Subject: four-seat sightseeing cart for hire in our parks

Dear design office,

We rent vehicles to families in large parks. We need a four-seat electric sightseeing cart with a friendly robot's head and lit eyes on its front, because children choose the ride. Hirers steer it themselves. They unlock it by phone, and we must be able to find it, lock it and cut its drive outside the permitted zone. We want 300 a year.

It carries four adults of 80 kg, all facing forward, under a roof. It runs 3.3 hours at 15 km/h on level paths and climbs access ramps of 1 in 12 when full. Site rules cap the motor at 1,200 W. Hirers are untrained: on level ground a hired cart must not tip however they turn the wheel. With 400 N on the pedal, a full cart must stop from 15 km/h within 4 m. Paths include stone setts and 25 mm steps. Head-on knocks at walking pace should not reach the bodywork.

Gates and store doors limit it to 1,150 mm wide, 2,100 mm high and 2,800 mm long. Empty, it may weigh 310 kg, for our tail lift. It must turn round in one sweep on a path 7.5 m wide. It lives outdoors in sun and rain.

Our spare wheels are 8 inch, with 100/90-8 tyres and four holes on a 100 mm circle. Our chargers give 60 V at 10 A, with a 12 V auxiliary output.

We can pay about €6,000 a cart including tooling, and can commit to 600 carts. The builder is a light-vehicle works with machining, welding, sheet metal, tube work, plastics, laminating, upholstery and painting, and regular suppliers of castings, forgings, mouldings, extrusions, drives and electronics.

Regards,
Fleet manager

The designer's answer:

**What a full cart weighs on its wheels**

Four riders add 320 kg. I budget 275 kg for the empty cart: frame and bumpers 68, front suspension and steering 24, rear axle and drive 36, wheels 20, battery 27, shells 35, roof 29, seats 24, electrics and fasteners 12. Full, that makes 595 kg.

All four riders face forward. One row would need 4 × 423 = 1,700 mm, far over the width limit, so I put two benches one behind the other, 735 mm apart, on a 1,580 mm wheelbase. I estimate the empty centre of mass 1,000 mm behind the front axle and 488 mm up. The cushions' middles lie at 872 and 1,607 mm. The rear axle then carries (275 × 1,000 + 160 × 872 + 160 × 1,607) / 1,580 = 425 kg, or 2.1 kN a wheel; a front wheel carries 0.83 kN. For bumps I take three times these loads.

**Staying upright**

Three wheels would be cheaper. With riders' mass about 900 mm up, the full cart's centre is at (275 × 488 + 320 × 900) / 595 = 710 mm. On four wheels with a 750 mm rear track it tips at about 375 / 710 = 0.53 g, and somewhat earlier as the springs give. With one front wheel the tipping line comes in to about 268 mm beside that centre, and the limit falls to 0.38 g. I keep four.

The front wheels turn 42 degrees inside a bend and 33 outside, which gives a radius of about 2.1 m at the rear axle. At 15 km/h and full lock the cart would need 0.84 g, so it would tip. The controller is therefore set to 8 km/h for hire, which asks 0.24 g. The full 15 km/h stays locked, for staff too, until a sensor on the steering column makes the controller slow the cart in bends and sudden full-lock tests show that it stays upright. Still to be worked out are a sensor that tells full lock from straight ahead, which lie one whole turn of the wheel apart, and how fast the cart must slow when the wheel is thrown over.

**One motor on a bought axle**

Rolling takes about 0.02 × 595 × 9.81 = 117 N. A ramp of 1 in 12 adds 485 N, so I need 600 N at the tyres, or 115 N m at 191.5 mm radius. Two hub motors would do it, but they need two controllers, and without gears each must itself give 58 N m. The price favours a bought axle with 14:1 gears, differential and drum brakes, and a standard 1,200 W motor screwed to it. The rated torque at the wheels is 3.8 × 14 × 0.94 = 50 N m, and the peak is 150 N m. The ramp lies between them, so it is a short-time load on the motor. At 3,000 rpm the wheels give about 15 km/h.

A spring-applied 16 N m brake on the motor parks the cart. Through the gears it holds 16 × 14 / 0.1915 = 1,170 N against the ramp's 485.

On the level at 15 km/h, rolling and air take about 133 N × 4.17 m/s = 555 W. At 75% efficiency, with the electronics, I draw some 790 W. A 60 V, 45 Ah pack holds 2,700 Wh: 3.4 hours. Lead-acid at 35 Wh/kg would weigh 77 kg instead of 27 and take the cart to 325 kg, over the limit. I use lithium iron phosphate.

**A frame without tools**

At 300 a year I want no press tools in the frame. It is a welded ladder of sawn S355 box, mostly 50 × 30 × 2, with laser-cut lugs. Bolts that squeeze box section pass through welded-in crush tubes.

The rear axle sits on a swing arm of two 50 × 40 × 3 boxes and a cross tube. The dampers stand 100 mm ahead of the axle, so each arm bends with 2,085 N × 100 mm = 209 N m. That is 30 MPa, or 90 in a bump. The dampers push up into the deck rails under the rear bench. These are 3 mm thick: each bench bolt brings 392 N, and the rear one acts 285 mm behind the front one. That gives about 29 MPa at the drilled section, 88 in a bump; the roof's feet add to it.

In front, a beam axle would be simpler, but a 25 mm step under one wheel would tilt both. I use parallel wishbones, 190 mm between pivots, which let one wheel rise upright. The price is more bushes. These are PTFE-lined and turn on clamped, hard-chromed tubes, so they need no greasing. Each front hub runs on two 6005 bearings, and the wheel's middle plane falls between them. The hub carries the customer's 100 mm stud circle.

**Steering and stopping by hand and foot**

A bought rack moves 52 mm each way in one turn of the wheel. I estimate up to 60 N m at each kingpin when parking. On arms of about 90 mm that is 1.3 kN at the rack, and × 8.25 mm pinion radius it is 11 N m at the wheel before friction. The kingpins lean 10 degrees in and 5 back, which gives 17 mm of trail and centres the steering.

The brake pedal has a lever of 264 mm to the pad and 75 to the link: 400 N becomes 1.4 kN. An equaliser shares it between two cables to the rear drums. I estimate 0.33 g, still to be tested.

**Shells for 600 carts**

An injection mould for a shell this large costs at least €100,000. For seven large shells over 600 carts that is about €1,170 a cart, a fifth of the price. Laminated fibreglass needs cheap moulds but hours of labour on every shell. Vacuum forming needs one-sided moulds and minutes. I choose ASA, which stands sunlight, formed from sheet to a nominal 3 mm wall. It asks for draft, here at least 3 degrees on the upright walls, and generous radii.

ASA grows more than steel. Between the canopy's end screws, 1,134 mm apart, a 35 K rise moves each end about 1.6 mm. M5 screws in 8.5 mm holes allow 1.75. Across the roof it also grows some 1.3 mm a side. At the corner screws the two together exceed the play, so the crown must bow a little, or those holes grow to 9.5 mm. The seat decks are not clamped at all: crush tubes carry the benches through them, and sponge washers hold the shells down.

The head is two ASA halves with a smoked visor and two opal eye rings, lit by LED boards.

**Wires, cables and the hire lock**

The rental unit's relay sits in series with key, stop button and charging interlock. The chain feeds both the contactor's coil and the controller's enable input, so each can stop the drive even if the contactor sticks. The charger's 12 V output wakes the charging relay, so a pack that has shut itself off can still be charged.

The loom runs through bushes in the cross members and up behind the neck. Motor leads hang in a slack bow. The sheathed brake cables bend at 80 mm radius and slide in guides as the axle moves.

**Building and servicing it**

Frame weldments are coated first. Then come the rear axle, front suspension, steering, floor, pedal and wheels; then battery and electrics; then shells and head; last benches, roof and bumpers. Both cushions lift out by hand, over the battery in front and the fuses behind.

**Check against the brief**

- Four 80 kg riders, facing forward, under a roof: met for seats, and on paper for headroom. Under load the two frame sections above reach 90 MPa in a bump, against a yield of 355; the roof's share and the welds' fatigue are still to be worked out. Where the rear riders' heads are, the sloping roof is some 1,010 mm above the cushion. A roof 170 mm lower would leave only 840, too low for many adults; the full cart's centre of mass would lie just 8 mm lower. A tall man sits about 970 mm high, so the 40 mm left, and the rear roof bar close behind the head, must still be tried with tall riders.
- Size: met, at about 1,003 wide, 2,070 high and 2,469 mm long over the bumpers, against 1,150, 2,100 and 2,800.
- Mass 310 kg: met on the 275 kg estimate; to be weighed.
- 15 km/h with 1,200 W: the motor can, but it is missed for now, as that setting is locked and hired carts are held to 8 km/h. Would 8 km/h do for hire?
- 3.3 hours: 3.4 calculated, a thin margin, gone once the pack has lost 4% of its capacity; to be tested, and a larger pack chosen before 15 km/h is unlocked.
- Ramp of 1 in 12: peak torque suffices; motor heating on long ramps to be tested.
- No tipping in hire: 0.24 g against about 0.5 at 8 km/h, or 0.46 with just two riders, both on the outer side; to be tested. At 15 km/h it is missed.
- Stop within 4 m: 2.7 m at the estimated 0.33 g; to be tested. Only the rear wheels brake, so wet setts will lengthen it. To stop in 4 m the rear tyres need a grip of 0.36; if they find less there, the front wheels must have brakes too.
- Turning: met; the bumper sweeps a 6.4 m circle on the 7.5 m path.
- Setts and 25 mm steps: to be tested. From rest against a step, the rear wheels need about 4.2 kN × 95 mm = 400 N m, over the 150 N m peak, so a full cart needs a run-up. Is that acceptable in your parks? If not, the steps need small ramps.
- Knocks: the front bumper stands ahead of the nose, with a gap of only some 37 mm; to be tested. It is no crash structure. Stopping a full cart from 5 km/h in that gap takes some 15.5 kN, for which hoops and stays must still be calculated.
- Sun and rain: to be tested, the canopy first.
- Spare wheels: met, on size and hole circle. Charger: 10 A and the auxiliary supply are provided for; its plug and final voltage are still to be matched.
- Unlocking, finding and cutting the drive: provided. A cut also sets the parking brake, which without warning stops a full cart at about 0.2 g, and one with only its driver (1,170 N on 355 kg) at up to 0.34 g. At the zone's edge the rental unit therefore first has the controller slow the cart at 0.5 m/s², whatever the pedal asks. From 8 km/h that takes 4.4 s and 4.9 m. The unit opens its relay once the cart stands, or after 6 s if it does not. From 15 km/h slowing would take 8.3 s, so the 6 s must be lengthened before that setting is unlocked. This is to be tested, also down a ramp with a full battery.
- €6,000: not costed; suppliers' prices and tooling must be added up before release. The bought axle, formed shells and sawn frame serve it.

The model that follows still lacks the steering sensor and the larger pack. They hold up the 15 km/h setting, and the release too unless 8 km/h will do for hire.

design.py (build123d, millimetres) builds the pieces and their assembly, and ends with product, the parts list, where each made piece names the folder of its shop programs. Its other words: bodies: what moves as one, the first standing still; joins: how the copies of a body hold; joints: a tree, each at 0 in the pose drawn; stops: copies that meet at the end of a range; loops: pins that close a linkage; couples: gears, screws, belts and cables; followers: pushed along until they touch; rolls: how it runs on the floor; springs: their two ends; cables: drawn only; order: each copy with the way it comes from, and how far; show: about six seconds of the product at work; along: threaded on before the wire is fixed; bends: pressed aside as the other moves; carries: the load of its use; yearly: how many are made in a year; spec: the ratings, loads, sizes and flows of such a product; drives: what moves each axis; unit: two parts of one bought reducer or screw. Part 1 of 5:

FILE: design.py
"""Four-seat sightseeing cart with a robot's head. The nose points to -y; the origin lies on the ground under the front axle."""
from functools import cache
from math import acos, atan2, cos, degrees, hypot, pi, radians, sin, sqrt, tan

from build123d import *


# ---- Main sizes
WHEELBASE, FRONT_TRACK, REAR_TRACK = 1580, 765, 750
TYRE_D, TYRE_W, RIM_D = 383, 100, 203.2  # 100/90-8 on an 8 inch rim
AXLE_Z = TYRE_D / 2
FLOOR_Z, DECK_Z = 265, 590  # top of the floor, top of the seat boxes
SIDES = (1, -1)  # left, right

WALL, DRAFT, BOND = 3, 3, 0.1
SKIRT, TRIM = 25, 0.08  # a form runs on this far past its trim line; a sawn rim stops this short of what it meets
DECK_STAND = 6  # the crush tubes stand this far above the frame, clear of a deck that has kept all 5 mm of its sheet
BENCH_FOOT_Z = DECK_Z - WALL + DECK_STAND

HOOD_Z, DASH_Y = 662, 285
HOOD_AXIS_Y = 520  # the hood's front is round about an upright axis here
HOOD_PROFILE = [(-316, FLOOR_Z - SKIRT), (-309, 365, 150), (-158, HOOD_Z, 150)]  # y, z, radius
HOOD_HALF, HOOD_FLARE, HOOD_LEAN, HOOD_EDGE = 368, 7, 6, 105  # half width at the dash's foot, angles of the flank, edge radius
WING_PROFILE = [(-252, FLOOR_Z - SKIRT), (-234, 542, 135), (300, 542, 270), (318, FLOOR_Z - SKIRT)]  # y, z, radius
WING_ROOT, WING_HALF, WING_EDGE, WING_BLEND = 200, 461, 92, 40
CHIN_Z, WING_LIP_Z = 295, 425
CHIN_CORNER, CHIN_TURN, CHIN_RAKE, CHIN_R = (272, -248), 42, 42, 40
FRONT_ARCH = [(215, FLOOR_Z - SKIRT), (165, 400, 200), (20, 475, 170), (-170, WING_LIP_Z, 200)]  # y, z, radius
RIB_W, RIB_H = 28, 7
NOSE_RIBS = [((-105, 570), (105, 570)), *[((s * 138, 522), (s * 35, 366)) for s in SIDES]]  # ends: x, z

HEAD_Y, HEAD_Z = 20, 845  # middle of the seam
HEAD_W, HEAD_H, HEAD_CROWN, HEAD_CORNER = 634, 356, 1600, 160
FACE_DEPTH, FACE_R, FACE_EDGE = 180, 800, 70
NAPE_DEPTH, NAPE_EDGE = 160, 90
VISOR_INSET, VISOR_FOOT = 30, 88  # the visor nests in the face as far back as its foot
EYE_X, EYE_UP, EYE_D, PUPIL_D = 118, 36, 125, 70
EAR_D, EAR_X, EAR_H, EAR_CROWN, EAR_TAPER, EAR_EDGE = 164, 319, 43, 6, 12, 24
EAR_SCREW, EAR_BLOCK, EAR_PILOT = (33, 45), (16, 12, 6.45), 3.7  # radius, angle; diameter, length, depth under the skin

BODY_HALF, BODY_EDGE = 462, 22
SEAT_BOX_Y, SEAT_BOX_CORNER = (625, 1100), 70
TOE_X, TOE_H, TOE_RAKE = (45, 370), 90, 30  # openings for the rear riders' toes in the back of the seat box
REAR_BODY_Y, REAR_BODY_CORNER = (1295, 2045), 70
ARCH_R, ARCH_RAKE, FLARE_W, FLARE_OUT, FLARE_EDGE, FLARE_ROOT = 220, 20, 50, 14, 9, 4

BENCH_Y = (1130, 1865)  # the posts of the two benches
POST_X, POST_D, POST_WALL, ROOF_RAIL_WALL, BOW_WALL = 442, 25, 2, 2.5, 1.5
ROOF_R, ROOF_END, ROOF_YAW = 2600, (1810, 1599), 1.2  # the rails' arc, its rear end (y, z), their splay
ROOF_ANGLES = (0, 13, 31)  # slope of the rails at the front bow, the posts and the rear bar
ROOF_CROWNS = [(-10, 88), (3, 82), (13.8, 66), (22, 45), (28, 25), (35, 4)]  # slope, rise of the roof between the rails
CANOPY_TILT, CANOPY_FRONT, CANOPY_BOW, CANOPY_CORNER = 12, -885, 215, 90
CANOPY_OVER, CANOPY_EDGE, CANOPY_LIP = 24, 22, 40
UPRIGHT_X, UPRIGHT_Y, UPRIGHT_LEAN, UPRIGHT_KNEE_Z, UPRIGHT_R = 305, 1968, 4.1, 1522, 150
WALL_HALF, WALL_EDGE, WALL_RIM = 453, 22, 40
WINDOW_W, WINDOW_H, WINDOW_UP, WINDOW_LAP = 560, 300, 695, 10
ROOF_BOW_ROW, FRONT_BOW_STUB, FRONT_BOW_PEAK, FRONT_BOW_R = 2, 40, (75, 2041), 650
TUBE_R, COPE, COPE_SHORT = 60, 25.4, 5  # bend radius; hole saw for the tube ends, which stop short of the other tube's axis
POST_KNEE_Z, BACK_POST_Z, ARMREST_JOINT = 1320, 1090, -220
ARMREST = [(-445, BENCH_FOOT_Z + POST_D / 2), (-445, 800), (-115, 885), (0, 1010)]  # y from the post, z
BENCH_BARS, BACK_BARS = (-370, -85), (790, 1055)  # y from the post; z
FOOT_BOLTS_Y = (1895, 1935)

# ---- Seats
SEAT_W, BOARD_T, COVER_T, PAD_CORNER, PAD_EDGE = 846, 12, 1, 40, 20
CUSHION_Y, CUSHION_L, CUSHION_T = -258, 444, (72, 65)  # middle from the post; thickness in front and behind
BACKREST_Z, BACKREST_L, BACKREST_T = 908, 380, (96, 54)
SEAM_X, SEAM_PITCH, SEAM_R, SEAM_DEPTH = 350, 48, 10, 5
CUSHION_BRACKET_X, CUSHION_PLAY, CUSHION_PEG, CUSHION_TIP = 180, 1, (6, 9), 5  # peg: diameter, reach; tipped up so far, a cushion pulls off its pegs

# ---- Bumpers
BUMPER_Y, BUMPER_Z, BUMPER_HALF, BUMPER_D = (-360, 2090), (283, 421), 424, 19  # the rear one repeats the front one
GUARD_X, GUARD_Z, GUARD_R, BUMPER_COPE = 152, 200, 48, 19.05
BUMPER_BOLTS = (175, 235)  # from the hoop

# ---- Frame. Box sections: width, height, wall, corner radius.
RAIL, SQUARE, LEG, NECK, STOUT = (30, 50, 2, 4), (25, 25, 2, 3), (20, 20, 2, 3), (30, 30, 2, 4), (30, 30, 3, 3.5)
DECK_RAIL, REAR_BEAM, TRAIL = (30, 50, 3, 4), (70, 50, 2.5, 5), (40, 50, 3, 4)
SHEET, PLATE, HEAVY, FLOOR_T = 2, 4, 8, 4
FRAME_TOP = FLOOR_Z - FLOOR_T
FRAME_Z, FRAME_UNDER = FRAME_TOP - RAIL[1] / 2, FRAME_TOP - RAIL[1]
SIDE_RAIL_X, SIDE_RAIL_Y, CENTRE_RAIL_X, CENTRE_RAIL_Y = 445, (205, 1365), 85, (-215, 1290)
CROSS_Y = (270, 480, BENCH_Y[0] + BENCH_BARS[0], BENCH_Y[0] + BENCH_BARS[1], 1170)
DECK_RAIL_X, DECK_RAIL_Y, TAIL_HORN_L = 270, (1340, 2005), 185
FRAME_POST_Y, FRAME_POST_LEAN = 1330, 9  # its whole foot stands on the rear cross member; the rear springs prop the deck behind it
SEAT_BAR_L, DASH_RAIL_L, NECK_TOP = 800, 450, 890
FLOORS_Y, BEAD = ((257, 773), (1032, 1340)), 3  # each end lies on a cross member; room for the weld round a post
FLOOR_SCREWS_Y, OUTRIGGER_SCREW, SILL_SCREWS = (340, 590, 1130, 1260), 120, (-480, 0, 480)
DASH_SCREWS_Z, HOOD_SCREWS_X, NECK_SCREW_X, NECK_BOLT = (330, 560), (-180, -60, 60, 180), 50, 25
CRUSH_TUBE, AXLE_CRUSH_TUBE, CRUSH_HOLE, AXLE_CRUSH_HOLE = (14, 2.5), (15, 2), 14.2, 15.2  # they carry the squeeze of M8 and M10 bolts, through the decks too
PILOT, SCREW_HOLE, SHELL_HOLE, LOOM_HOLE, NECK_HOLE = 4, 5.5, 6.5, 26, 60
SLIDE_HOLE, DECK_HOLE, PENNY, WASHER_T = 8.5, 20, (5.3, 20, 1.2), 1.6  # the large shells grow in the sun; their penny washers: bore, outside, thickness

# ---- Suspension
PLAY, PIVOT_D, PIVOT_HOLE, KINGPIN_HOLE = 0.3, 10, 10.2, 12.2
FORK_GAP, LEAD_IN = 0.25, 0.5  # forks are welded on jig spacers and masked, with this gap at each end of a pivot tube; the bolt draws it shut
PIVOT_BUSH, KINGPIN_BUSH, COLUMN_BUSH = (14, 16, 12, 22, 1), (16, 18, 17, 24, 1), (16.04, 22, 16, 28, 3)  # bore, outside, length, flange and its thickness
PIVOT_TUBE, KINGPIN_TUBE, TUBE_PLAY = (14, 1.9), (16, 1.9), 0.05  # a pivot's bolt clamps this tube, and the bushes turn on it
SLEEVE_D, SHORT_SLEEVE, LONG_SLEEVE, ARM_EYE_L = 22, 48, 106, 26
ARM_BUSH, TRAIL_EYE = (14, 40.6, 24, 46, 5), (48, 4)  # the swing arm's rubber bushes, as above; their eye: diameter, wall
ARM_X, ARM_Z = (80, 270), (125, 290)  # inner and outer pivots of the lower wishbone; heights of the lower and the upper
KINGPIN_X, KINGPIN_LEAN, CASTER = 315, 10, 5  # 34 of scrub radius, 17 of trail
SHOW_TURN, SHOW_LIFT = 330, 2.1  # so much steering lifts the inner wheel's arms so far against their spring, which centres it again
KNUCKLE, SPINDLE_SHANK = (40, 70), (30, 26)  # the shank runs through the knuckle: diameter, reach inboard of the kingpin
FRONT_DAMPER, REAR_DAMPER = (260, -32, 12), (314, -40, 6)  # length under the empty cart; stroke to the bump rubber, and to full length
DAMPER_EYE, DAMPER_HEAD, BUMP_SQUEEZE, LUG_REACH = (28, 24), 100, 8, 26  # the body ends 100 under the upper eye
FRONT_COIL, REAR_COIL, COIL_SEATS = (41, 7, 10), (43, 10, 12), (42, 28)  # mean diameter, wire, turns; from the eyes to the seats
DAMPER_X, FRONT_DAMPER_LEAN, REAR_DAMPER_Y, DAMPER_PAD = 218, 18, 1480, (50, 86)
TRAIL_Z, TRAIL_Y, TRAIL_TIE_Y, AXLE_BOLT = 140, (1182, 1645), 1235, 42
HUB_X, HUB_L, HUB_D, HUB_FLANGE, STUD_CIRCLE = 345, 54, 60, (124, 35, 45), 100  # flange: diameter, from, to
HUB_BEARING, AXLE_BEARING, GEAR_BEARING, CARRIER_BEARING = (25, 47, 12), (20, 47, 14), (15, 35, 11), (30, 55, 13)  # 6005, 6204, 6202, 6006, all with rubber seals
HUB_PRESS, BUSH_PRESS = 0.02, 0.045  # interference: ground N6 seats for the hub bearings, reamed H7 seats for the bushes
WHEEL_DISC, WHEEL_SPOKES, HUB_CAP_TOP = (7.5, 17.5), 8, 50
STUD_D, STUD_PITCH, STUD_OUT, STUD_HOLE, CONE_SEAT_D = 12, 1.25, 26, 13, 20  # M12 x 1.25 studs for wheel nuts with a 60 degree cone

# ---- Steering
WHEEL_AT, WHEEL_D, WHEEL_GRIP, COLUMN_LEAN = (135, 535, 955), 300, 28, 35
SHAFT_D, COLUMN_D, COLUMN_SPAN, YOKE = 16, 28, (70, 590), (30, 20, 50)  # wheel boss and joint below the rim; yoke's diameter, from, to
RACK_Y, RACK_Z, RACK_BALL_X, RACK_HALF, PINION_X, PINION_R = 100, 173, 145, 75, 12, 8.25  # the pinion lies ahead of the rack, as the arms point back
SPACER_L = 30  # under the column tube; with it out, the universal joint lifts off its shaft
LOWER_JOINT, SHAFT_HEX, SHAFT_SLIP = 92, 17, 5  # the second joint, above the pinion; the hexagon shaft slides so far each way in it
STEERING_ARM, STEERING_ARM_T, STEERING_TURN, BALL_D, BALL_SEAT = (9, 89), 12, 360, 16, 15  # gives 42 degrees inside the turn and 33 outside
RACK_BOLTS = [(-35, 126), (35, 126), (-35, 212)]  # x, z
BALL_SOCKET_D, BELLOWS_SEAT, BELLOWS_FOLDS, BELLOWS_PITCH = 22, (10, 18), 10, 8  # the small end grips the inner ball socket so far beyond its centre

# ---- Drive and brakes
FIRST_STAGE, SECOND_STAGE = (1.5, 16, 56), (2, 16, 64)  # module, pinion, wheel: 14 to 1 in all
MOTOR_OFFSET, MOTOR_ANGLE, CASE_HALF, MOTOR_FACE, MOTOR_L, MOTOR_SPIGOT, MOTOR_BOLT_R, PARK_BOLT_R, PARK_D, PARK_L = 125, 140, 50, 55, 128, 60, 59, 56, 128, 48
BACKPLATE_X, DRUM_D, SHOE_X, CAM_R, CAM_LEVER, SHOE_SPRING, SHOE_LIFT, SHOE_GAP = 332, 130, 354, 47, 70, (35, 30), 0.7, 0.5
CAM_LEVER_X, CAM_BOSS = 305, 18  # lever and cable stop stay 15 clear of the tyre
PEDAL_X, PEDAL_Z, PEDAL_T, PEDAL_W, PEDAL_KNEE, PEDAL_CRANK, PEDAL_PAD = 180, 115, 8, 28, 158, 30, (60, 70, 120)  # pad: width, height, beyond the knee
PEDAL_BITE, PEDAL_TURN = 6.4, 20  # the shoes touch after 8 of the 26 mm of cable; 400 N on the pad take 5 more, and the rest is for wear
PEDAL_CABLE, PEDAL_SPRING, PEDAL_SPRING_L, PEDAL_WAY_IN = (13, 75), (-4, 36), 150, 72  # the pad passes through the floor so far ahead of its place
CABLE_APART, CLEVIS, FORK_SHANK, CABLE_PIN_L, ADJUSTER_L = 30, (16, 32), 18, 16, 50  # clevis: square, reach
BRAKE_CABLE_X, GUIDE_REACH, SWITCH_GAP, SWITCH_REACH = 314, 18, 2, 11
BRAKE_CABLE_BEND = 80  # the radius of every bend in the sheathed brake cables
THROTTLE_AT, THROTTLE_PIVOT, THROTTLE_REST, THROTTLE_SCREW = (25, 470), 20, 50, (34, -30)

# ---- Electrics. Boxes: length, width, height, then x and y on the tray.
BATTERY, BATTERY_MAT, BATTERY_ROD_X, BATTERY_POST, FUSE_CUBE = (480, 230, 220), 4, 258, (40, 70, 12), 22
TRAY_W, TRAY_Z, TRAY_HOLES = 460, 440, [(-20, -75), (150, -75), (-205, -40)]
TRAY_END_HOLE = (75, 80)  # y, z
BOXES = {"Motor controller": (190, 115, 65, 110, 40), "Converter": (90, 60, 35, -155, 80), "Rental unit": (90, 60, 28, -155, 10),
         "Contactor": (50, 45, 65, 62, -75), "Circuit breaker": (80, 36, 72, -130, -75), "Fuse box": (50, 80, 32, -50, 50), "Branch fuse box": (40, 36, 30, -50, -25),
         "Precharge resistor": (50, 20, 16, 62, -110), "Ignition relay": (28, 28, 28, -50, 108), "Charge relay": (28, 28, 28, -145, -38)}
TERMINAL_BLOCK, TERMINAL_Z, FLOOR_GROMMETS = (60, 28, 24), 750, [(0, 1079), (-40, 520)]
MOTOR_LEADS = [(72.5, 103), (87.5, 103), (102.5, 103), (117.5, 106.9)]  # angle and height of the three phases and the Hall cable
PANEL_HOLE, GAUGE_D = 22.3, 52
CONTROLS = {"Stop button": (80, 0), "Key switch": (22, 28), "Direction switch": (22, -28)}  # on the back of the head
GAUGE_AT, HORN_Z, TAIL_LAMP_X, TAIL_Z = (-60, 0), 310, 330, 490
HORN_BUTTON_AT, MAIN_SWITCH_AT, MAIN_SWITCH = (320, 370), (-40, 520), (56, 60, 14)  # x, y on the floor; x, z on the seat box; diameter, depth, studs off the middle
EYE_BOARD_D, EYE_BOARD_Z, EYE_SCREW_R, EYE_LED_R, EYE_PLUG, PCB_T = 120, -24, 15, 50, (0, -32), 1.6


# ======== Drawing aids
ON_BASE = (Align.CENTER, Align.CENTER, Align.MIN)
X, Y, Z = Vector(1, 0, 0), Vector(0, 1, 0), Vector(0, 0, 1)


def sind(angle):
    return sin(radians(angle))


def cosd(angle):
    return cos(radians(angle))


def tand(angle):
    return tan(radians(angle))


def at(origin, z=Z, x=None):
    """The place with this origin whose z axis, and x axis if given, point these ways."""
    z = Vector(z).normalized()
    x = Vector(x) if x is not None else (X if abs(z.X) < 0.9 else Y)
    return Location(Plane(Vector(origin), x - z * x.dot(z), z))


def path_edges(points, radii, closed=False):
    """Straights and arcs through these corners, each rounded with its radius."""
    points, corners = [Vector(p) for p in points], []
    for k, (p, r) in enumerate(zip(points, radii)):
        if not r:
            corners.append((p, None, p))
            continue
        back, on = (points[k - 1] - p).normalized(), (points[(k + 1) % len(points)] - p).normalized()
        half = acos(back.dot(on)) / 2
        corners.append((p + back * (r / tan(half)), p + (back + on).normalized() * (r / sin(half) - r), p + on * (r / tan(half))))
    edges = []
    for k, (start, middle, end) in enumerate(corners):
        if middle is not None:
            edges.append(Edge.make_three_point_arc(start, middle, end))
        following = corners[(k + 1) % len(corners)][0]
        if (closed or k < len(corners) - 1) and (following - end).length > 1e-4:
            edges.append(Edge.make_line(end, following))
    return edges


def outline(corners, inset=0):
    """A face from corners (u, v) or (u, v, radius), drawn in by inset all round."""
    points = [Vector(*c[:2]) for c in corners]
    ways = [(b - a).normalized() for a, b in zip(points, points[1:] + points[:1])]
    hand = 1 if sum(a.cross(b).Z for a, b in zip(points, points[1:] + points[:1])) > 0 else -1
    moved, radii = [], []
    for k, c in enumerate(corners):
        a, b = Z.cross(ways[k - 1]) * hand, Z.cross(ways[k]) * hand
        moved.append(points[k] + (a + b) * (inset / (1 + a.dot(b))))
        radii.append(c[2] - (inset if a.cross(b).Z * hand > 0 else -inset) if len(c) > 2 else 0)
    return Face(Wire(path_edges(moved[::hand], radii[::hand], closed=True)))


def both_sides(corners):
    """These corners and their mirror image about u = 0."""
    return [*corners, *[(-c[0], *c[1:]) for c in reversed(corners) if c[0]]]


def block(xs, ys, zs):
    """A box between these limits."""
    return Solid.make_box(abs(xs[1] - xs[0]), abs(ys[1] - ys[0]), abs(zs[1] - zs[0]), Plane((min(xs), min(ys), min(zs))))


def bores(holes):
    """The cutters for holes given as (middle, direction, diameter, length)."""
    return [Solid.make_cylinder(d / 2, length, Plane(at(Vector(p) - Vector(way).normalized() * (length / 2), way))) for p, way, d, length in holes]


def sharp_edges(part, above):
    """The creases of a part that reach above this height."""
    faces = {}
    for face in part.faces():
        for edge in face.edges():
            faces.setdefault(edge, []).append(face)
    return [e for e, f in faces.items() if len(f) == 2 and (e @ 0.5).Z > above and f[0].normal_at(e @ 0.5).get_angle(f[1].normal_at(e @ 0.5)) > 2]


def in_frame(place, point):
    """A point of the product in the coordinates of this place."""
    return Plane(place).to_local_coords(Vector(point))


# ======== Places worked out from the sizes
def roof_rail(slope, side=1):
    """The point on a roof rail's axis where it has this slope."""
    ahead = ROOF_R * (sind(ROOF_ANGLES[2]) - sind(slope))
    return Vector(side * (POST_X + ahead * sind(ROOF_YAW)), ROOF_END[0] - ahead * cosd(ROOF_YAW), ROOF_END[1] + ROOF_R * (cosd(slope) - cosd(ROOF_ANGLES[2])))


def crown_radius(half, rise):
    return (half * half + rise * rise) / (2 * rise)


ROOF_SKIN = POST_D / 2 + 0.1 + WALL  # from a tube's axis to the outside of the shell on it
CANOPY_PLACE = Location((0, roof_rail(CANOPY_TILT).Y, roof_rail(CANOPY_TILT).Z), (-CANOPY_TILT, 0, 0))
CANOPY_TAIL = in_frame(CANOPY_PLACE, (0, *ROOF_END)).Y + 55
UPRIGHT_WAY = Vector(0, -sind(UPRIGHT_LEAN), cosd(UPRIGHT_LEAN))
WALL_PLACE = at((0, UPRIGHT_Y, DECK_Z), UPRIGHT_WAY.cross(X), -X)
UPRIGHT_PATH = [Vector(0, UPRIGHT_Y, DECK_Z) + UPRIGHT_WAY * (BENCH_FOOT_Z - DECK_Z + 1.5), Vector(0, UPRIGHT_Y - (UPRIGHT_KNEE_Z - DECK_Z) * tand(UPRIGHT_LEAN), UPRIGHT_KNEE_Z), Vector(0, *ROOF_END)]
WALL_SPAN = (7, in_frame(WALL_PLACE, UPRIGHT_PATH[2]).Y - 20)
HEAD_FRONT_PLACE, HEAD_BACK_PLACE = at((0, HEAD_Y, HEAD_Z), -Y, X), at((0, HEAD_Y, HEAD_Z), Y, -X)
EYE_WAYS = [Vector(s * EYE_X, EYE_UP, sqrt(FACE_R ** 2 - EYE_X ** 2 - EYE_UP ** 2)) / FACE_R for s in SIDES]
EYE_PLACES = [at(Z * (FACE_DEPTH - FACE_R) + way * (FACE_R - WALL - BOND), way) for way in EYE_WAYS]  # on the visor's face
VISOR_HOLES = [(p.position - way * (WALL / 2), -Z, EYE_D, 50) for p, way in zip(EYE_PLACES, EYE_WAYS)]


def mean(pair):
    return sum(pair) / 2


def span(pair):
    return pair[1] - pair[0]


def polar(r, angle, z=0):
    return Vector(r * cosd(angle), r * sind(angle), z)


def world(place, point):
    return (place * Pos(point)).position


def roof_screw(slope, crown, side):
    """Where a screw into a roof rail meets the canopy's skin, and the way out there."""
    rail, up = roof_rail(slope, side), Vector(0, sind(slope), cosd(slope))
    way = (X * rail.X + up * (crown_radius(rail.X, crown) - crown)).normalized()
    return rail + way * ROOF_SKIN, way


def on_ear(angle):
    """Where a screw meets an ear pod's crown, in the pod's own frame."""
    slope = EAR_CROWN / (EAR_D / 2 - (EAR_H - EAR_CROWN) * tand(EAR_TAPER))
    return at(polar(EAR_SCREW[0], angle, EAR_H - slope * EAR_SCREW[0]), polar(slope, angle, 1))


def hole_under(place, d, length):
    return place.position, -Plane(place).z_dir, d, length


def on_tail(x):
    return at((x, REAR_BODY_Y[1] - (TAIL_Z - FLOOR_Z) * tand(DRAFT), TAIL_Z), TAIL_WAY)


DECK_UNDER, HOOD_UNDER = DECK_Z - WALL, HOOD_Z - WALL
DECK_RAIL_Z = DECK_UNDER - RAIL[1] / 2
POST_Z, SEAT_LEG_Z, DASH_POST_Z = (FRAME_TOP, DECK_UNDER - RAIL[1]), (FRAME_TOP, DECK_UNDER - SQUARE[1]), (FRAME_TOP, HOOD_UNDER - SQUARE[1])
OUTRIGGER_X = (CENTRE_RAIL_X + RAIL[0] / 2, SIDE_RAIL_X - RAIL[0] / 2)
FLOOR_HALF, DASH_POST_X, DASH_RAIL_Y = SIDE_RAIL_X + RAIL[0] / 2, (DASH_RAIL_L - SQUARE[0]) / 2, DASH_Y - SQUARE[0] / 2
BAY_Y = [y + mean(BENCH_BARS) for y in BENCH_Y]  # battery bay, electrics bay
BENCH_Z, CUSHION_Z = BENCH_FOOT_Z + SQUARE[1] / 2, BENCH_FOOT_Z + SQUARE[1]
REAR_BEAM_Y, SEAT_LEG_X, FRAME_POST_L = CENTRE_RAIL_Y[1] + REAR_BEAM[0] / 2, (SEAT_BAR_L - SQUARE[0]) / 2, span(POST_Z) / cosd(FRAME_POST_LEAN)
FRAME_POST_WAY = Vector(0, sind(FRAME_POST_LEAN), cosd(FRAME_POST_LEAN))
FLOOR_SCREWS = [(s * SIDE_RAIL_X, y) for s in SIDES for y in FLOOR_SCREWS_Y]
FLOOR_SCREWS += [(s * (mean(OUTRIGGER_X) + t * OUTRIGGER_SCREW), y) for s in SIDES for t in SIDES for y in CROSS_Y if t < 0 or y not in CROSS_Y[2:4]]

FORK_HALF, BULKHEAD_Y = (length / 2 + PIVOT_BUSH[4] + PLAY + FORK_GAP for length in (SHORT_SLEEVE, LONG_SLEEVE))  # inner faces beside the sleeves
LEG_Y, LUG_HALF, EAR_HALF = FORK_HALF + ARM_EYE_L / 2, DAMPER_EYE[1] / 2 + PLAY, KNUCKLE[1] / 2 + KINGPIN_BUSH[4] + PLAY + FORK_GAP
KINGPINS = [Vector(s * KINGPIN_X, 0, AXLE_Z) for s in SIDES]
KINGPIN_WAYS = [Vector(0, sind(CASTER), cosd(CASTER)) * cosd(KINGPIN_LEAN) - X * s * sind(KINGPIN_LEAN) for s in SIDES]
POST_WAYS = [Vector(way.X, 0, way.Z).normalized() for way in KINGPIN_WAYS]  # each kingpin post leans in with its kingpin
POST_FACES = [Y.cross(way) * s for way, s in zip(POST_WAYS, SIDES)]
POST_EYES = span(ARM_Z) / POST_WAYS[0].Z
INNER_PIVOTS, OUTER_PIVOTS = ([Vector(s * x, 0, ARM_Z[0]) + way * up for up in (0, POST_EYES) for s, way in zip(SIDES, POST_WAYS)] for x in ARM_X)
SPINDLE_WAY = Vector(cosd(KINGPIN_LEAN), 0, -sind(KINGPIN_LEAN))  # of the spindle in the knuckle, and of the kingpin in the spindle
KINGPIN_POST_L, BATTERY_BAR_L = span(ARM_Z) + 39, 2 * BATTERY_ROD_X + 30
TRAIL_PIVOT, PEDAL_PIVOT = Vector(0, CROSS_Y[4], TRAIL_Z), Vector(PEDAL_X, CROSS_Y[1], PEDAL_Z)
DAMPERS = 2 * [FRONT_DAMPER] + 2 * [REAR_DAMPER]
DAMPER_FEET = [Vector(s * x, y, top + PLATE + LUG_REACH) for x, y, top in ((DAMPER_X, 0, ARM_Z[0] + LEG[1] / 2), (DECK_RAIL_X, REAR_DAMPER_Y, TRAIL_Z + TRAIL[1] / 2)) for s in SIDES]
REAR_DAMPER_LEAN = degrees(acos((POST_Z[1] - PLATE - LUG_REACH - DAMPER_FEET[2].Z) / REAR_DAMPER[0]))
DAMPER_WAYS = [Vector(-s * sind(FRONT_DAMPER_LEAN), 0, cosd(FRONT_DAMPER_LEAN)) for s in SIDES] + 2 * [Vector(0, -sind(REAR_DAMPER_LEAN), cosd(REAR_DAMPER_LEAN))]
DAMPER_TOPS = [foot + way * damper[0] for foot, way, damper in zip(DAMPER_FEET, DAMPER_WAYS, DAMPERS)]
DAMPER_PINS = [Y, Y, -X, X]
DAMPER_MOUNTS = list(zip(DAMPER_FEET + DAMPER_TOPS, 2 * DAMPER_PINS, 4 * [Z] + 4 * [-Z]))  # eye, bolt, the way the lugs stand
DAMPER_PLACES = [at(foot, way, pin) for foot, way, pin in zip(DAMPER_FEET, DAMPER_WAYS, DAMPER_PINS)]
TOWER_Z, TOWER_HALF, TOWER_Y = DAMPER_TOPS[0].Z + LUG_REACH, 170, BULKHEAD_Y + PLATE + 6

COLUMN_WAY = Vector(0, sind(COLUMN_LEAN), cosd(COLUMN_LEAN))
JOINT_AT = Vector(WHEEL_AT) - COLUMN_WAY * COLUMN_SPAN[1]
RACK_AT = Vector(0, RACK_Y, RACK_Z)
PINION_AT = RACK_AT + X * PINION_X - (JOINT_AT - RACK_AT).cross(X).normalized() * (PINION_R + 8)
PINION_WAY = (JOINT_AT - PINION_AT).normalized()
CROSS_WAY = PINION_WAY.cross(X).normalized()
COLUMN_PLACE, PINION_PLACE = at(JOINT_AT, COLUMN_WAY, X), at(PINION_AT, PINION_WAY, CROSS_WAY)
COLUMN_TUBE = (YOKE[2] + SPACER_L + PLAY + COLUMN_BUSH[4], span(COLUMN_SPAN) - PLAY - COLUMN_BUSH[4])  # these three along the shafts
COLUMN_SHAFT = (YOKE[2] - 24, span(COLUMN_SPAN) + 24)
LOWER_SHAFT = (LOWER_JOINT + YOKE[2] - 25 + SHAFT_SLIP, (JOINT_AT - PINION_AT).length - YOKE[2] + 24 - SHAFT_SLIP)
PINION_TOP = LOWER_JOINT - YOKE[2] + 24
PIN_IN = 12  # from a shaft's end to its cross pin
RACK_TRAVEL = PINION_R * radians(STEERING_TURN)
ARM_BALLS = [Vector(s * (KINGPIN_X - STEERING_ARM[0]), STEERING_ARM[1], RACK_Z) for s in SIDES]
RACK_ENDS = [RACK_AT + X * s * RACK_HALF for s in SIDES]
RACK_BALLS = [RACK_AT + X * s * RACK_BALL_X for s in SIDES]
STEERING_ARM_Z = RACK_Z + BALL_SEAT + STEERING_ARM_T / 2

AXLE_PLACES = [at((0, WHEELBASE, AXLE_Z), X * s, Y * s) for s in SIDES]  # z outward, y up
STAGE_CENTRES = [m * (a + b) / 2 for m, a, b in (FIRST_STAGE, SECOND_STAGE)]
COUNTER_ANGLE = MOTOR_ANGLE + degrees(acos((MOTOR_OFFSET ** 2 + STAGE_CENTRES[1] ** 2 - STAGE_CENTRES[0] ** 2) / (2 * MOTOR_OFFSET * STAGE_CENTRES[1])))
MOTOR_AT, COUNTER_AT = polar(MOTOR_OFFSET, MOTOR_ANGLE), polar(STAGE_CENTRES[1], COUNTER_ANGLE)
MESH_ANGLE = degrees(atan2((MOTOR_AT - COUNTER_AT).Y, (MOTOR_AT - COUNTER_AT).X))
MOTOR_PLACE = AXLE_PLACES[0] * Pos(MOTOR_AT + Z * MOTOR_FACE)
MOTOR_BOLTS, PARK_BOLTS = [polar(MOTOR_BOLT_R, a) for a in (20, 140, 260)], [polar(PARK_BOLT_R, a) for a in (80, 200, 320)]
STUDS = [polar(STUD_CIRCLE / 2, a) for a in (45, 135, 225, 315)]
DRUM_FACE = REAR_TRACK / 2 + WHEEL_DISC[0]
HUB_PLACES = [at((s * HUB_X, 0, AXLE_Z), X * s, Y * s) for s in SIDES]
WHEEL_PLACES = [at((s * track / 2, y, AXLE_Z), X * s, Y * s) for y, track in ((0, FRONT_TRACK), (WHEELBASE, REAR_TRACK)) for s in SIDES]
CAM_RATIO = PEDAL_CABLE[1] / CAM_LEVER
PEDAL_PLACE, THROTTLE_PLACE = at(PEDAL_PIVOT, X, Y), Pos(*THROTTLE_AT, FLOOR_Z)
PAD_WAY, PAD_FACE = polar(1, 90 + PEDAL_CRANK), polar(1, PEDAL_CRANK)  # these and the next in the lever's own frame
LEVER_BACK, LEVER_FRONT = Vector(-RAIL[0] / 2, PEDAL_KNEE), Vector(-RAIL[0] / 2 - PEDAL_W, PEDAL_KNEE - PEDAL_W * tand(PEDAL_CRANK / 2))
PAD_PLACE = PEDAL_PLACE * at(LEVER_BACK + PAD_WAY * PEDAL_PAD[2], PAD_FACE, Z)
LINK_PLACE = PEDAL_PLACE * Pos(*PEDAL_CABLE)
EQUALISER_AT = LINK_PLACE.position + Y * 2 * CLEVIS[1]
CLEVIS_PLACES = [LINK_PLACE, at(EQUALISER_AT, Z, -Y), *[at(EQUALISER_AT + X * s * CABLE_APART, Z, Y) for s in SIDES]]
TRAY_PLACE, BATTERY_PLACE = Pos(0, BAY_Y[1], TRAY_Z), Pos(0, BAY_Y[0], FRAME_TOP + SHEET + BATTERY_MAT)
MAIN_SWITCH_PLACE = at((MAIN_SWITCH_AT[0], SEAT_BOX_Y[0] + (MAIN_SWITCH_AT[1] - FLOOR_Z) * tand(DRAFT), MAIN_SWITCH_AT[1]), (0, -cosd(DRAFT), sind(DRAFT)))
BOX_SCREWS = [(x + s * (length / 2 + 8), y) for length, _, _, x, y in BOXES.values() for s in SIDES]
TERMINAL_PLACE, TERMINAL_SCREWS = at((0, HEAD_Y + NECK[0] / 2, TERMINAL_Z), Y, Z), [s * (TERMINAL_BLOCK[0] / 2 + 8) for s in SIDES]
BUMPER_PLACES = [at((0, y, 0), Z, X * s) for y, s in zip(BUMPER_Y, SIDES)]
CUSHION_PLACES = [Pos(0, y + CUSHION_Y, CUSHION_Z) for y in BENCH_Y]
BACKREST_PLACES = [at((0, y - SQUARE[0] / 2, BACKREST_Z), -Y, X) for y in BENCH_Y]
BACKREST_BOLTS = [(s * DECK_RAIL_X, z - BACKREST_Z) for s in SIDES for z in BACK_BARS]
BRACKETS = [(s * CUSHION_BRACKET_X, bar - way * (SQUARE[0] / 2 + CUSHION_PLAY) - CUSHION_Y, way) for bar, way in zip(BENCH_BARS, (-1, 1)) for s in SIDES]  # x, y, the way to the bar
BRACKET_SCREWS = [(x + t * 15, y - way * 18) for x, y, way in BRACKETS for t in SIDES]
EAR_PLACES, EAR_SCREWS = [at((s * EAR_X, HEAD_Y, HEAD_Z), X * s) for s in SIDES], [on_ear(s * EAR_SCREW[1]) for s in SIDES]
EYE_SCREWS = [polar(EYE_SCREW_R, a) for a in (90, 210, 330)]
TAIL_WAY = Vector(0, cosd(DRAFT), sind(DRAFT))
ROOF_SCREWS = {s: [roof_screw(slope, crown, s) for slope, crown in ROOF_CROWNS[1:-1]] for s in SIDES}
WALL_SCREWS_UP = (120, 460, 800)
HOOD_SCREWS, NECK_SCREWS = [(x, DASH_RAIL_Y) for x in HOOD_SCREWS_X], [(s * NECK_SCREW_X, HEAD_Y) for s in SIDES]

# Holes in the shells: middle, direction, diameter, length
HATCHES = [both_sides([(half, y - 124, 8), (half, y + 124, 8)]) for y, half in zip(BAY_Y, (360, 245))]
NOSE_HOLES = [((*p, HOOD_Z), -Z, d, 12) for ps, d in ((HOOD_SCREWS, SLIDE_HOLE), (NECK_SCREWS, SHELL_HOLE), ([(0, HEAD_Y)], NECK_HOLE)) for p in ps]
HEAD_FRONT_HOLES = [((0, -HEAD_H / 2, 0), Y, NECK_HOLE, 16)]
HEAD_BRACKET = [(35, 0), *[(x, NAPE_DEPTH - WALL - NECK[0] / 2 - PLATE) for x in (150, 185)]]
HEAD_SCREWS = [(s * 170, t * NECK_BOLT) for s in SIDES for t in SIDES]
HEAD_BACK_HOLES = HEAD_FRONT_HOLES + [((*p, NAPE_DEPTH), -Z, d, 12) for ps, d in ((HEAD_SCREWS, SHELL_HOLE), (CONTROLS.values(), PANEL_HOLE), ([GAUGE_AT], GAUGE_D + 0.5)) for p in ps]
HEAD_BACK_HOLES += [hole_under(HEAD_BACK_PLACE.inverse() * ear * screw, EAR_PILOT, 20) for ear in EAR_PLACES for screw in EAR_SCREWS]
EAR_HOLES = [hole_under(screw, SCREW_HOLE, 12) for screw in EAR_SCREWS]
BENCH_BOLTS = [[(s * DECK_RAIL_X, y + bar) for s in SIDES for bar in BENCH_BARS] for y in BENCH_Y]
FOOT_BOLTS = [(s * DECK_RAIL_X, y) for s in SIDES for y in FOOT_BOLTS_Y]
SEAT_BOX_HOLES = [((*p, DECK_Z), -Z, DECK_HOLE, 12) for p in BENCH_BOLTS[0]] + [hole_under(MAIN_SWITCH_PLACE, PANEL_HOLE, 12)]
REAR_BODY_HOLES = [((*p, DECK_Z), -Z, DECK_HOLE, 12) for p in BENCH_BOLTS[1] + FOOT_BOLTS] + [(on_tail(x).position, -TAIL_WAY, PANEL_HOLE, 12) for x in (-TAIL_LAMP_X, 0, TAIL_LAMP_X)]
CANOPY_HOLES = [(in_frame(CANOPY_PLACE, p), in_frame(CANOPY_PLACE, p - way) - in_frame(CANOPY_PLACE, p), SLIDE_HOLE, 12) for s in SIDES for p, way in ROOF_SCREWS[s]]
REAR_WALL_HOLES = [((s * UPRIGHT_X, up, ROOF_SKIN), -Z, SLIDE_HOLE, 12) for s in SIDES for up in WALL_SCREWS_UP]


# ======== Bent tubes: corners of the centre line, bend radii, diameter, wall, holes and notches
def short_of(end, start):
    return Vector(end) + (Vector(start) - Vector(end)).normalized() * COPE_SHORT


def arc_corners(start, middle, end):
    """The corners and the radius of a tube rolled through three points."""
    arc = Edge.make_three_point_arc(start, middle, end)
    return [start, start + (arc % 0) * (arc.radius * tan(arc.length / arc.radius / 2)), end], [arc.radius]


def rail_cope(slope, side):
    return roof_rail(slope, side), roof_rail(slope + 1, side) - roof_rail(slope - 1, side), COPE, 60


def post_tube(side):
    knee = Vector(side * POST_X, BENCH_Y[0], POST_KNEE_Z)
    corners = [(knee.X, knee.Y + ARMREST_JOINT, BENCH_Z), (knee.X, knee.Y, BENCH_Z), knee, short_of(roof_rail(ROOF_ANGLES[1], side), knee)]
    return corners, [TUBE_R, TUBE_R], POST_D, POST_WALL, [rail_cope(ROOF_ANGLES[1], side)]


def rail_tube(side):
    ends = roof_rail(ROOF_ANGLES[0], side), roof_rail(ROOF_ANGLES[1], side), roof_rail(ROOF_ANGLES[2] + 0.3, side)
    return *arc_corners(*ends), POST_D, ROOF_RAIL_WALL, [(p - way * ROOF_SKIN, -way, 5, POST_D + 2) for p, way in ROOF_SCREWS[side]]  # tapped M5 through both walls


def middle_bow_tube():
    slope, crown = ROOF_CROWNS[ROOF_BOW_ROW]
    left, right = (roof_rail(slope, s) for s in SIDES)
    arc = Edge.make_three_point_arc(left, (left + right) / 2 + Vector(0, sind(slope), cosd(slope)) * crown, right)
    cut = COPE_SHORT / arc.length
    return *arc_corners(arc @ cut, arc @ 0.5, arc @ (1 - cut)), POST_D, BOW_WALL, [rail_cope(slope, s) for s in SIDES]


def front_bow_tube():
    ends = [rail_tube(s)[0][:2] for s in SIDES]
    left, right = ([end, end + (end - behind).normalized() * FRONT_BOW_STUB] for end, behind in ends)
    return [*left, (0, *FRONT_BOW_PEAK), *right[::-1]], [TUBE_R, FRONT_BOW_R, TUBE_R], POST_D, BOW_WALL, []


ARMREST_TUBE = ([(0, ARMREST_JOINT, BENCH_Z), *[(0, *p) for p in ARMREST[:-1]], short_of((0, *ARMREST[-1]), (0, *ARMREST[-2]))], 3 * [TUBE_R], POST_D, POST_WALL, [((0, *ARMREST[-1]), -Z, COPE, 80)])
BACK_POST_TUBE = ([(0, ARMREST_JOINT, BENCH_Z), (0, 0, BENCH_Z), (0, 0, BACK_POST_Z)], [TUBE_R], POST_D, POST_WALL, [])
UPRIGHT_TUBE = ([*UPRIGHT_PATH[:2], short_of(UPRIGHT_PATH[2], UPRIGHT_PATH[1])], [UPRIGHT_R], POST_D, POST_WALL,
                [(UPRIGHT_PATH[2], X, COPE, 40), *[(world(WALL_PLACE, (0, up, POST_D / 2)), X.cross(UPRIGHT_WAY), PILOT, 10) for up in WALL_SCREWS_UP]])
BUMPER_TUBE = ([(0, 0, BUMPER_Z[0]), (BUMPER_HALF, 0, BUMPER_Z[0]), (BUMPER_HALF, 0, BUMPER_Z[1]), (0, 0, BUMPER_Z[1])], 2 * [span(BUMPER_Z) / 2], BUMPER_D, POST_WALL, [])
GUARD_TUBE = ([(x, 0, z) for x, z in both_sides([(GUARD_X, BUMPER_Z[0] - COPE_SHORT), (GUARD_X, GUARD_Z)])], 2 * [GUARD_R], BUMPER_D, POST_WALL, [((s * GUARD_X, 0, BUMPER_Z[0]), X * -s, BUMPER_COPE, 30) for s in SIDES])

# ======== Folded sheet: corners of the middle line in x and z, length along y, holes, thickness if not SHEET
TRAY_HALF = (span(BENCH_BARS) - RAIL[0] - SHEET) / 2
SILL_FOLD = ([(-RAIL[0] / 2, 0), ((RAIL[0] + SHEET) / 2, 0), ((RAIL[0] + SHEET) / 2, RAIL[1] + SHEET / 2 + FLOOR_T)], span(SIDE_RAIL_Y), [((0, y, 0), Z, SCREW_HOLE, 6) for y in SILL_SCREWS])
BATTERY_TRAY_FOLD = (both_sides([(-BATTERY[1] / 2 - 3, 35), (-BATTERY[1] / 2 - 3, 0)]), 2 * BATTERY_ROD_X + 40, [((0, s * BATTERY_ROD_X, 0), Z, 9, 6) for s in SIDES])
ELECTRICS_TRAY_FOLD = (both_sides([(-TRAY_HALF, DECK_RAIL_Z - TRAY_Z), (-TRAY_HALF, 0)]), TRAY_W, [((y, -x, 0), Z, d, 6) for ps, d in ((BOX_SCREWS, PILOT), (TRAY_HOLES, LOOM_HOLE)) for x, y in ps])
HEAD_BRACKET_FOLD = (both_sides([(-x, z) for x, z in HEAD_BRACKET[::-1]]), 80, [((0, s * NECK_BOLT, 0), Z, 9, 6) for s in SIDES] + [((*p, HEAD_BRACKET[1][1]), Z, SCREW_HOLE, 6) for p in HEAD_SCREWS], PLATE)
CUSHION_BRACKET_FOLD = ([(-28, 0), (-SHEET / 2, 0), (-SHEET / 2, 21)], 50, [((-18, s * 15, 0), Z, SCREW_HOLE, 6) for s in SIDES] + [((-SHEET / 2, 0, 13), X, CUSHION_PEG[0] + 5, 6)])

# ======== Turned pieces but for the eyes: radius and height along the outside, then along the bore
SPINDLE_SHOULDER, SHANK_R, JOURNAL_R = HUB_X - KINGPIN_X, SPINDLE_SHANK[0] / 2 - 0.05, HUB_BEARING[0] / 2 - 0.005
SPINDLE_THREAD = (SPINDLE_SHOULDER + HUB_L + 1, SPINDLE_SHOULDER + HUB_L + 30)  # M16; it runs on under the washer, and out through the nut's locking ring
SPINDLE = [(SHANK_R - 1, -SPINDLE_SHANK[1]), (SHANK_R, 1 - SPINDLE_SHANK[1]), (SHANK_R, SPINDLE_SHOULDER), (JOURNAL_R, SPINDLE_SHOULDER, 0.4), (JOURNAL_R, SPINDLE_THREAD[0] - 5),
           (JOURNAL_R - 0.6, SPINDLE_THREAD[0] - 4), (8, SPINDLE_THREAD[0] - 4), (8, SPINDLE_THREAD[1] - 1.5), (6.5, SPINDLE_THREAD[1])]
SEAT_R, SEAT_L, HUB_SEAT_R = HUB_BEARING[1] / 2, HUB_BEARING[2], (HUB_BEARING[1] - HUB_PRESS) / 2
HUB = ([(HUB_D / 2 - 1, 0), (HUB_D / 2, 1), (HUB_D / 2, HUB_FLANGE[1] - 3), (HUB_D / 2 + 3, HUB_FLANGE[1]), (HUB_FLANGE[0] / 2 - 1, HUB_FLANGE[1]), (HUB_FLANGE[0] / 2, HUB_FLANGE[1] + 1),
        (HUB_FLANGE[0] / 2, HUB_FLANGE[2] - 1), (HUB_FLANGE[0] / 2 - 1, HUB_FLANGE[2]), (HUB_D / 2, HUB_FLANGE[2]), (HUB_D / 2, HUB_L - 1), (HUB_D / 2 - 1, HUB_L)],
       [(SEAT_R + 0.6, 0), (HUB_SEAT_R, 1), (HUB_SEAT_R, SEAT_L), (SEAT_R - 3, SEAT_L), (SEAT_R - 3, HUB_L - SEAT_L), (HUB_SEAT_R, HUB_L - SEAT_L), (HUB_SEAT_R, HUB_L - 1), (SEAT_R + 0.6, HUB_L)])
EYE_RING = ([(EYE_D / 2 + 5, -9), (EYE_D / 2 + 5, -6), (EYE_D / 2 - 0.15, -6), (EYE_D / 2 - 0.15, -1), (EYE_D / 2 - 2, 1)], [(PUPIL_D / 2, -9), (PUPIL_D / 2, 1)])
PUPIL = ([(22, EYE_BOARD_Z), (22, -12), (PUPIL_D / 2 + 4, -12), (PUPIL_D / 2 + 4, -9), (PUPIL_D / 2 - 0.1, -9), (PUPIL_D / 2 - 0.1, 1), (PUPIL_D / 2 - 1, 2)], [])


def sleeve_profile(outside, bore, length, lead_in=True):
    r, q, h = outside / 2, bore / 2, length / 2
    return [(r - 0.5, -h), (r, 0.5 - h), (r, h - 0.5), (r - 0.5, h)], [(q + 0.5, -h), (q, 0.5 - h), (q, h - 0.5), (q + 0.5, h)] if lead_in else [(q, -h), (q, h)]


BEARING_SPACER, COLUMN_SPACER = sleeve_profile(32, HUB_BEARING[0] + 0.5, HUB_L - 2 * SEAT_L, False), sleeve_profile(SLEEVE_D, SHAFT_D + 0.25, SPACER_L)


# ======== Shells. Each form is the solid under the skin, drawn in by inset.
@cache
def hood_form(inset):
    foot = FLOOR_Z - SKIRT
    with BuildPart() as hood:
        profile = outline([*HOOD_PROFILE, (HOOD_AXIS_Y + inset, HOOD_Z), (HOOD_AXIS_Y + inset, foot)], inset)
        axis = Axis((0, HOOD_AXIS_Y, 0), Z)
        revolve((Plane.YZ * profile).rotate(axis, -90), axis, 180)
        for s in SIDES:
            out = Vector(s, -tand(HOOD_FLARE), tand(HOOD_LEAN)).normalized()
            split(bisect_by=Plane(Vector(s * HOOD_HALF, DASH_Y, FLOOR_Z) - out * inset, z_dir=out), keep=Keep.BOTTOM)
        fillet([e for e in sharp_edges(hood.part, foot + 10) if (e @ 0.5).Y < HOOD_AXIS_Y - 1], HOOD_EDGE - inset)
    return hood.part


def on_hood(x, z):
    """The point of the hood's slope at this x and z, and its normal."""
    (y0, z0, _), (y1, z1, _) = HOOD_PROFILE[1:]
    slope = (y1 - y0) / (z1 - z0)
    r = HOOD_AXIS_Y - y0 - (z - z0) * slope
    ahead = sqrt(r * r - x * x)
    return Vector(x, HOOD_AXIS_Y - ahead, z), Vector(x / r, -ahead / r, slope).normalized()


def rib_form(ends, inset):
    (a, _), (b, _) = (on_hood(*e) for e in ends)
    middle, normal = on_hood((a.X + b.X) / 2, (a.Z + b.Z) / 2)
    r = (RIB_W ** 2 / 4 + RIB_H ** 2) / (2 * RIB_H)
    spine = Edge.make_three_point_arc(*[p - on_hood(p.X, p.Z)[1] * (r - RIB_H) for p in (a, middle, b)])
    with BuildPart() as rib:
        with BuildSketch(Plane(at(spine @ 0, spine % 0, spine.arc_center - spine @ 0))):
            Circle(r - inset)
        sweep(path=spine)
        for t, way in ((0, -1), (1, 1)):
            with Locations(at(spine @ t, (spine % t) * way, spine.arc_center - spine @ t)):
                Sphere(r - inset, arc_size1=0, align=None)
    return rib.part


@cache
def nose_form(inset):
    foot = FLOOR_Z - SKIRT + 2 * WALL
    with BuildPart() as wing:
        extrude(Plane.YZ.offset(WING_ROOT + inset) * outline(WING_PROFILE, inset), amount=WING_HALF, dir=X)
        split(bisect_by=Plane((WING_HALF - inset, 0, FLOOR_Z), z_dir=(1, 0, tand(DRAFT))), keep=Keep.BOTTOM)
        fillet(sharp_edges(wing.part, foot), WING_EDGE - inset)
    with BuildPart() as nose:
        add(wing.part)
        mirror(about=Plane.YZ)
        add(hood_form(inset))
        split(bisect_by=Plane.XY.offset(foot))
        fillet([e for e in sharp_edges(nose.part, foot + 1) if (e @ 0.5).Y < HOOD_AXIS_Y - 1], WING_BLEND + inset)
        add([rib_form(ends, inset) for ends in NOSE_RIBS])
    return nose.part


@cache
def nose_trim():
    """What is routed off under the chin and the wings."""
    foot, reach = FLOOR_Z - SKIRT, 2 * WING_HALF
    with BuildPart() as trim:
        extrude(Plane.YZ * outline([*FRONT_ARCH, (-WING_HALF, WING_LIP_Z), (-WING_HALF, foot)]), amount=reach, dir=X)
        corner = Plane(at((*CHIN_CORNER, 0), (sind(CHIN_TURN), -cosd(CHIN_TURN), 0), (cosd(CHIN_TURN), sind(CHIN_TURN), 0)))
        chin = outline([(-reach, CHIN_Z), (0, CHIN_Z, CHIN_R), (CHIN_RAKE, WING_LIP_Z, CHIN_R / 2), (2 * CHIN_RAKE, WING_LIP_Z), (2 * CHIN_RAKE, HOOD_Z), (-reach, HOOD_Z)])
        extrude(corner * chin, amount=WING_ROOT, both=True, mode=Mode.SUBTRACT)
        mirror(about=Plane.YZ)
    return trim.part


def make_nose():
    with BuildPart() as nose:
        add(nose_form(0))
        add(nose_form(WALL), mode=Mode.SUBTRACT)
        add(block((-WHEELBASE, WHEELBASE), (-WHEELBASE, DASH_Y - TRIM), (FLOOR_Z + TRIM, HEAD_Z)), mode=Mode.INTERSECT)
        add(nose_trim(), mode=Mode.SUBTRACT)
        add(bores(NOSE_HOLES), mode=Mode.SUBTRACT)
    return nose.part


def head_outline(inset):
    with BuildSketch() as oval:
        Rectangle(HEAD_W - 2 * inset, 2 * HEAD_H)
        for s in SIDES:
            with Locations((0, s * (HEAD_H / 2 - HEAD_CROWN))):
                Circle(HEAD_CROWN - inset, mode=Mode.INTERSECT)
        fillet(oval.vertices(), HEAD_CORNER - inset)
    return oval.face()

@cache
def ear_form(inset, skirt=SKIRT):
    r = EAR_D / 2
    corners = [(-inset, -skirt - inset), (r + (skirt + inset) * tand(EAR_TAPER), -skirt - inset), (r - (EAR_H - EAR_CROWN) * tand(EAR_TAPER), EAR_H - EAR_CROWN, EAR_EDGE), (-inset, EAR_H)]
    with BuildPart() as ear:
        revolve(Plane.XZ * outline(corners, inset), Axis.Z)
    return ear.part


@cache
def head_form(inset, front, ears=True):
    """Half of the head, from the seam toward +z, with half a boss for each ear pod."""
    with BuildPart() as half:
        depth = FACE_DEPTH + SKIRT if front else NAPE_DEPTH - inset
        extrude(Pos(0, 0, -SKIRT) * head_outline(inset - SKIRT * tand(DRAFT)), amount=depth + SKIRT, taper=DRAFT)
        if front:
            with Locations(at((0, 0, FACE_DEPTH - FACE_R), Y, -Z)):
                Sphere(FACE_R - inset, mode=Mode.INTERSECT)
        fillet(sharp_edges(half.part, 0), (FACE_EDGE if front else NAPE_EDGE) - inset)
        if ears:
            add([at((s * EAR_X, 0, 0), X * s, -Z) * ear_form(inset + WALL + BOND, 2 * SKIRT) for s in SIDES])
    return half.part


def make_head_front():
    with BuildPart() as shell:
        add(head_form(0, True))
        add(head_form(WALL, True), mode=Mode.SUBTRACT)
        split(bisect_by=Plane.XY.offset(TRIM))
        extrude(Pos(0, 0, EAR_D / 2) * head_outline(VISOR_INSET), amount=FACE_DEPTH, mode=Mode.SUBTRACT)
        add(bores(HEAD_FRONT_HOLES), mode=Mode.SUBTRACT)
    return shell.part


def make_head_back():
    with BuildPart() as shell:
        add(head_form(0, False))
        add(head_form(WALL, False), mode=Mode.SUBTRACT)
        split(bisect_by=Plane.XY.offset(TRIM))
        add(bores(HEAD_BACK_HOLES), mode=Mode.SUBTRACT)
    return shell.part


def make_visor():
    with BuildPart() as visor:
        add(head_form(WALL + BOND, True, False))
        add(head_form(2 * WALL + BOND, True, False), mode=Mode.SUBTRACT)
        split(bisect_by=Plane.XY.offset(VISOR_FOOT))
        add(bores(VISOR_HOLES), mode=Mode.SUBTRACT)
    return visor.part


def make_ear_pod():
    with BuildPart() as pod:
        add(ear_form(0))
        add(ear_form(WALL), mode=Mode.SUBTRACT)
        split(bisect_by=Plane.XY)
        add(bores(EAR_HOLES), mode=Mode.SUBTRACT)
    return pod.part


def arch_outline(r):
    """The rear wheel arch in y and z: a round top, and legs that rake outward."""
    top, foot = AXLE_Z + r / sind(ARCH_RAKE), AXLE_Z - SKIRT
    half = (top - foot) * tand(ARCH_RAKE)
    return Plane.YZ * outline([(WHEELBASE - half, foot), (WHEELBASE + half, foot), (WHEELBASE, top, r)])


@cache
def box_form(ys, corner, inset):
    grow = SKIRT * tand(DRAFT) - inset
    with BuildPart() as box:
        with BuildSketch(Plane((0, sum(ys) / 2, FLOOR_Z - SKIRT))):
            RectangleRounded(2 * (BODY_HALF + grow), ys[1] - ys[0] + 2 * grow, corner + grow)
        extrude(amount=DECK_Z - FLOOR_Z + SKIRT - inset, taper=DRAFT)
        fillet(box.edges().group_by(Axis.Z)[-1], BODY_EDGE - inset)
    return box.part


@cache
def rear_body_form(inset):
    with BuildPart() as body:
        extrude(arch_outline(ARCH_R + FLARE_W - inset), amount=2 * BODY_HALF, both=True)
        for s in SIDES:
            split(bisect_by=Plane((s * (BODY_HALF + FLARE_OUT - inset), 0, FLOOR_Z), z_dir=(s, 0, tand(DRAFT))), keep=Keep.BOTTOM)
        fillet(sharp_edges(body.part, AXLE_Z), FLARE_EDGE - inset)
        split(bisect_by=Plane.XY.offset(FLOOR_Z - SKIRT))
        add(box_form(REAR_BODY_Y, REAR_BODY_CORNER, inset))
        fillet(sharp_edges(body.part, FLOOR_Z - SKIRT + 1), FLARE_ROOT + inset)
    return body.part


def make_seat_box():
    with BuildPart() as box:
        add(box_form(SEAT_BOX_Y, SEAT_BOX_CORNER, 0))
        add(box_form(SEAT_BOX_Y, SEAT_BOX_CORNER, WALL), mode=Mode.SUBTRACT)
        split(bisect_by=Plane.XY.offset(FLOOR_Z + TRIM))
        extrude(Pos(0, 0, DECK_Z) * outline(HATCHES[0]), amount=2 * WALL, both=True, mode=Mode.SUBTRACT)
        toes = [(TOE_X[0], FLOOR_Z - 1), (TOE_X[1], FLOOR_Z - 1), (TOE_X[1] - TOE_RAKE, FLOOR_Z + TOE_H, TOE_RAKE), (TOE_X[0] + TOE_RAKE, FLOOR_Z + TOE_H, TOE_RAKE)]
        for s in SIDES:
            extrude(Plane.XZ.offset(-SEAT_BOX_Y[1]) * outline([(s * x, *rest) for x, *rest in toes]), amount=SKIRT, both=True, mode=Mode.SUBTRACT)
        add(bores(SEAT_BOX_HOLES), mode=Mode.SUBTRACT)
    return box.part


def make_rear_body():
    with BuildPart() as body:
        add(rear_body_form(0))
        add(rear_body_form(WALL), mode=Mode.SUBTRACT)
        split(bisect_by=Plane.XY.offset(FLOOR_Z + TRIM))
        extrude(arch_outline(ARCH_R), amount=2 * BODY_HALF, both=True, mode=Mode.SUBTRACT)
        extrude(Pos(0, 0, DECK_Z) * outline(HATCHES[1]), amount=2 * WALL, both=True, mode=Mode.SUBTRACT)
        add(bores(REAR_BODY_HOLES), mode=Mode.SUBTRACT)
    return body.part


@cache
def roof_slab(inset):
    """All that lies under the roof's crowned skin, in the canopy's own frame."""
    half, sections = POST_X + 100, []
    for slope, crown in ROOF_CROWNS:
        rail = roof_rail(slope)
        r = crown_radius(rail.X, crown) + ROOF_SKIN - inset
        top = crown + ROOF_SKIN - inset
        edge = top - r + sqrt(r * r - half * half)
        with BuildSketch(CANOPY_PLACE.inverse() * at((0, rail.Y, rail.Z), (0, -cosd(slope), sind(slope)), X)) as section:
            with BuildLine():
                ThreePointArc((-half, edge), (0, top), (half, edge))
                Polyline((half, edge), (half, -300), (-half, -300), (-half, edge))
            make_face()
        sections.append(section.sketch.face())
    with BuildPart() as slab:
        loft(sections)
    return slab.part


@cache
def canopy_form(inset):
    front, rear = (in_frame(CANOPY_PLACE, roof_rail(a)) for a in ROOF_ANGLES[::2])
    foot = rear.Z - CANOPY_LIP - SKIRT

    def side(y):
        return rear.X + (front.X - rear.X) * (y - rear.Y) / (front.Y - rear.Y) + CANOPY_OVER - foot * tand(DRAFT), y

    shoulder, tail = side(CANOPY_FRONT + CANOPY_BOW), side(rear.Y + 200)
    with BuildPart() as canopy:
        with BuildSketch(Plane.XY.offset(foot)) as plan:
            with BuildLine():
                ThreePointArc((-shoulder[0], shoulder[1]), (0, CANOPY_FRONT), shoulder)
                Polyline(*both_sides([shoulder, tail]))
            make_face()
            fillet(plan.vertices().group_by(Axis.Y)[0], CANOPY_CORNER)
            if inset:
                offset(amount=-inset)
        extrude(amount=120 - foot, taper=DRAFT)
        add(roof_slab(inset), mode=Mode.INTERSECT)
        top = max(canopy.faces(), key=lambda f: f.center().Z)
        fillet(top.edges().sort_by(Axis.Y)[:-1], CANOPY_EDGE - inset)
    return canopy.part
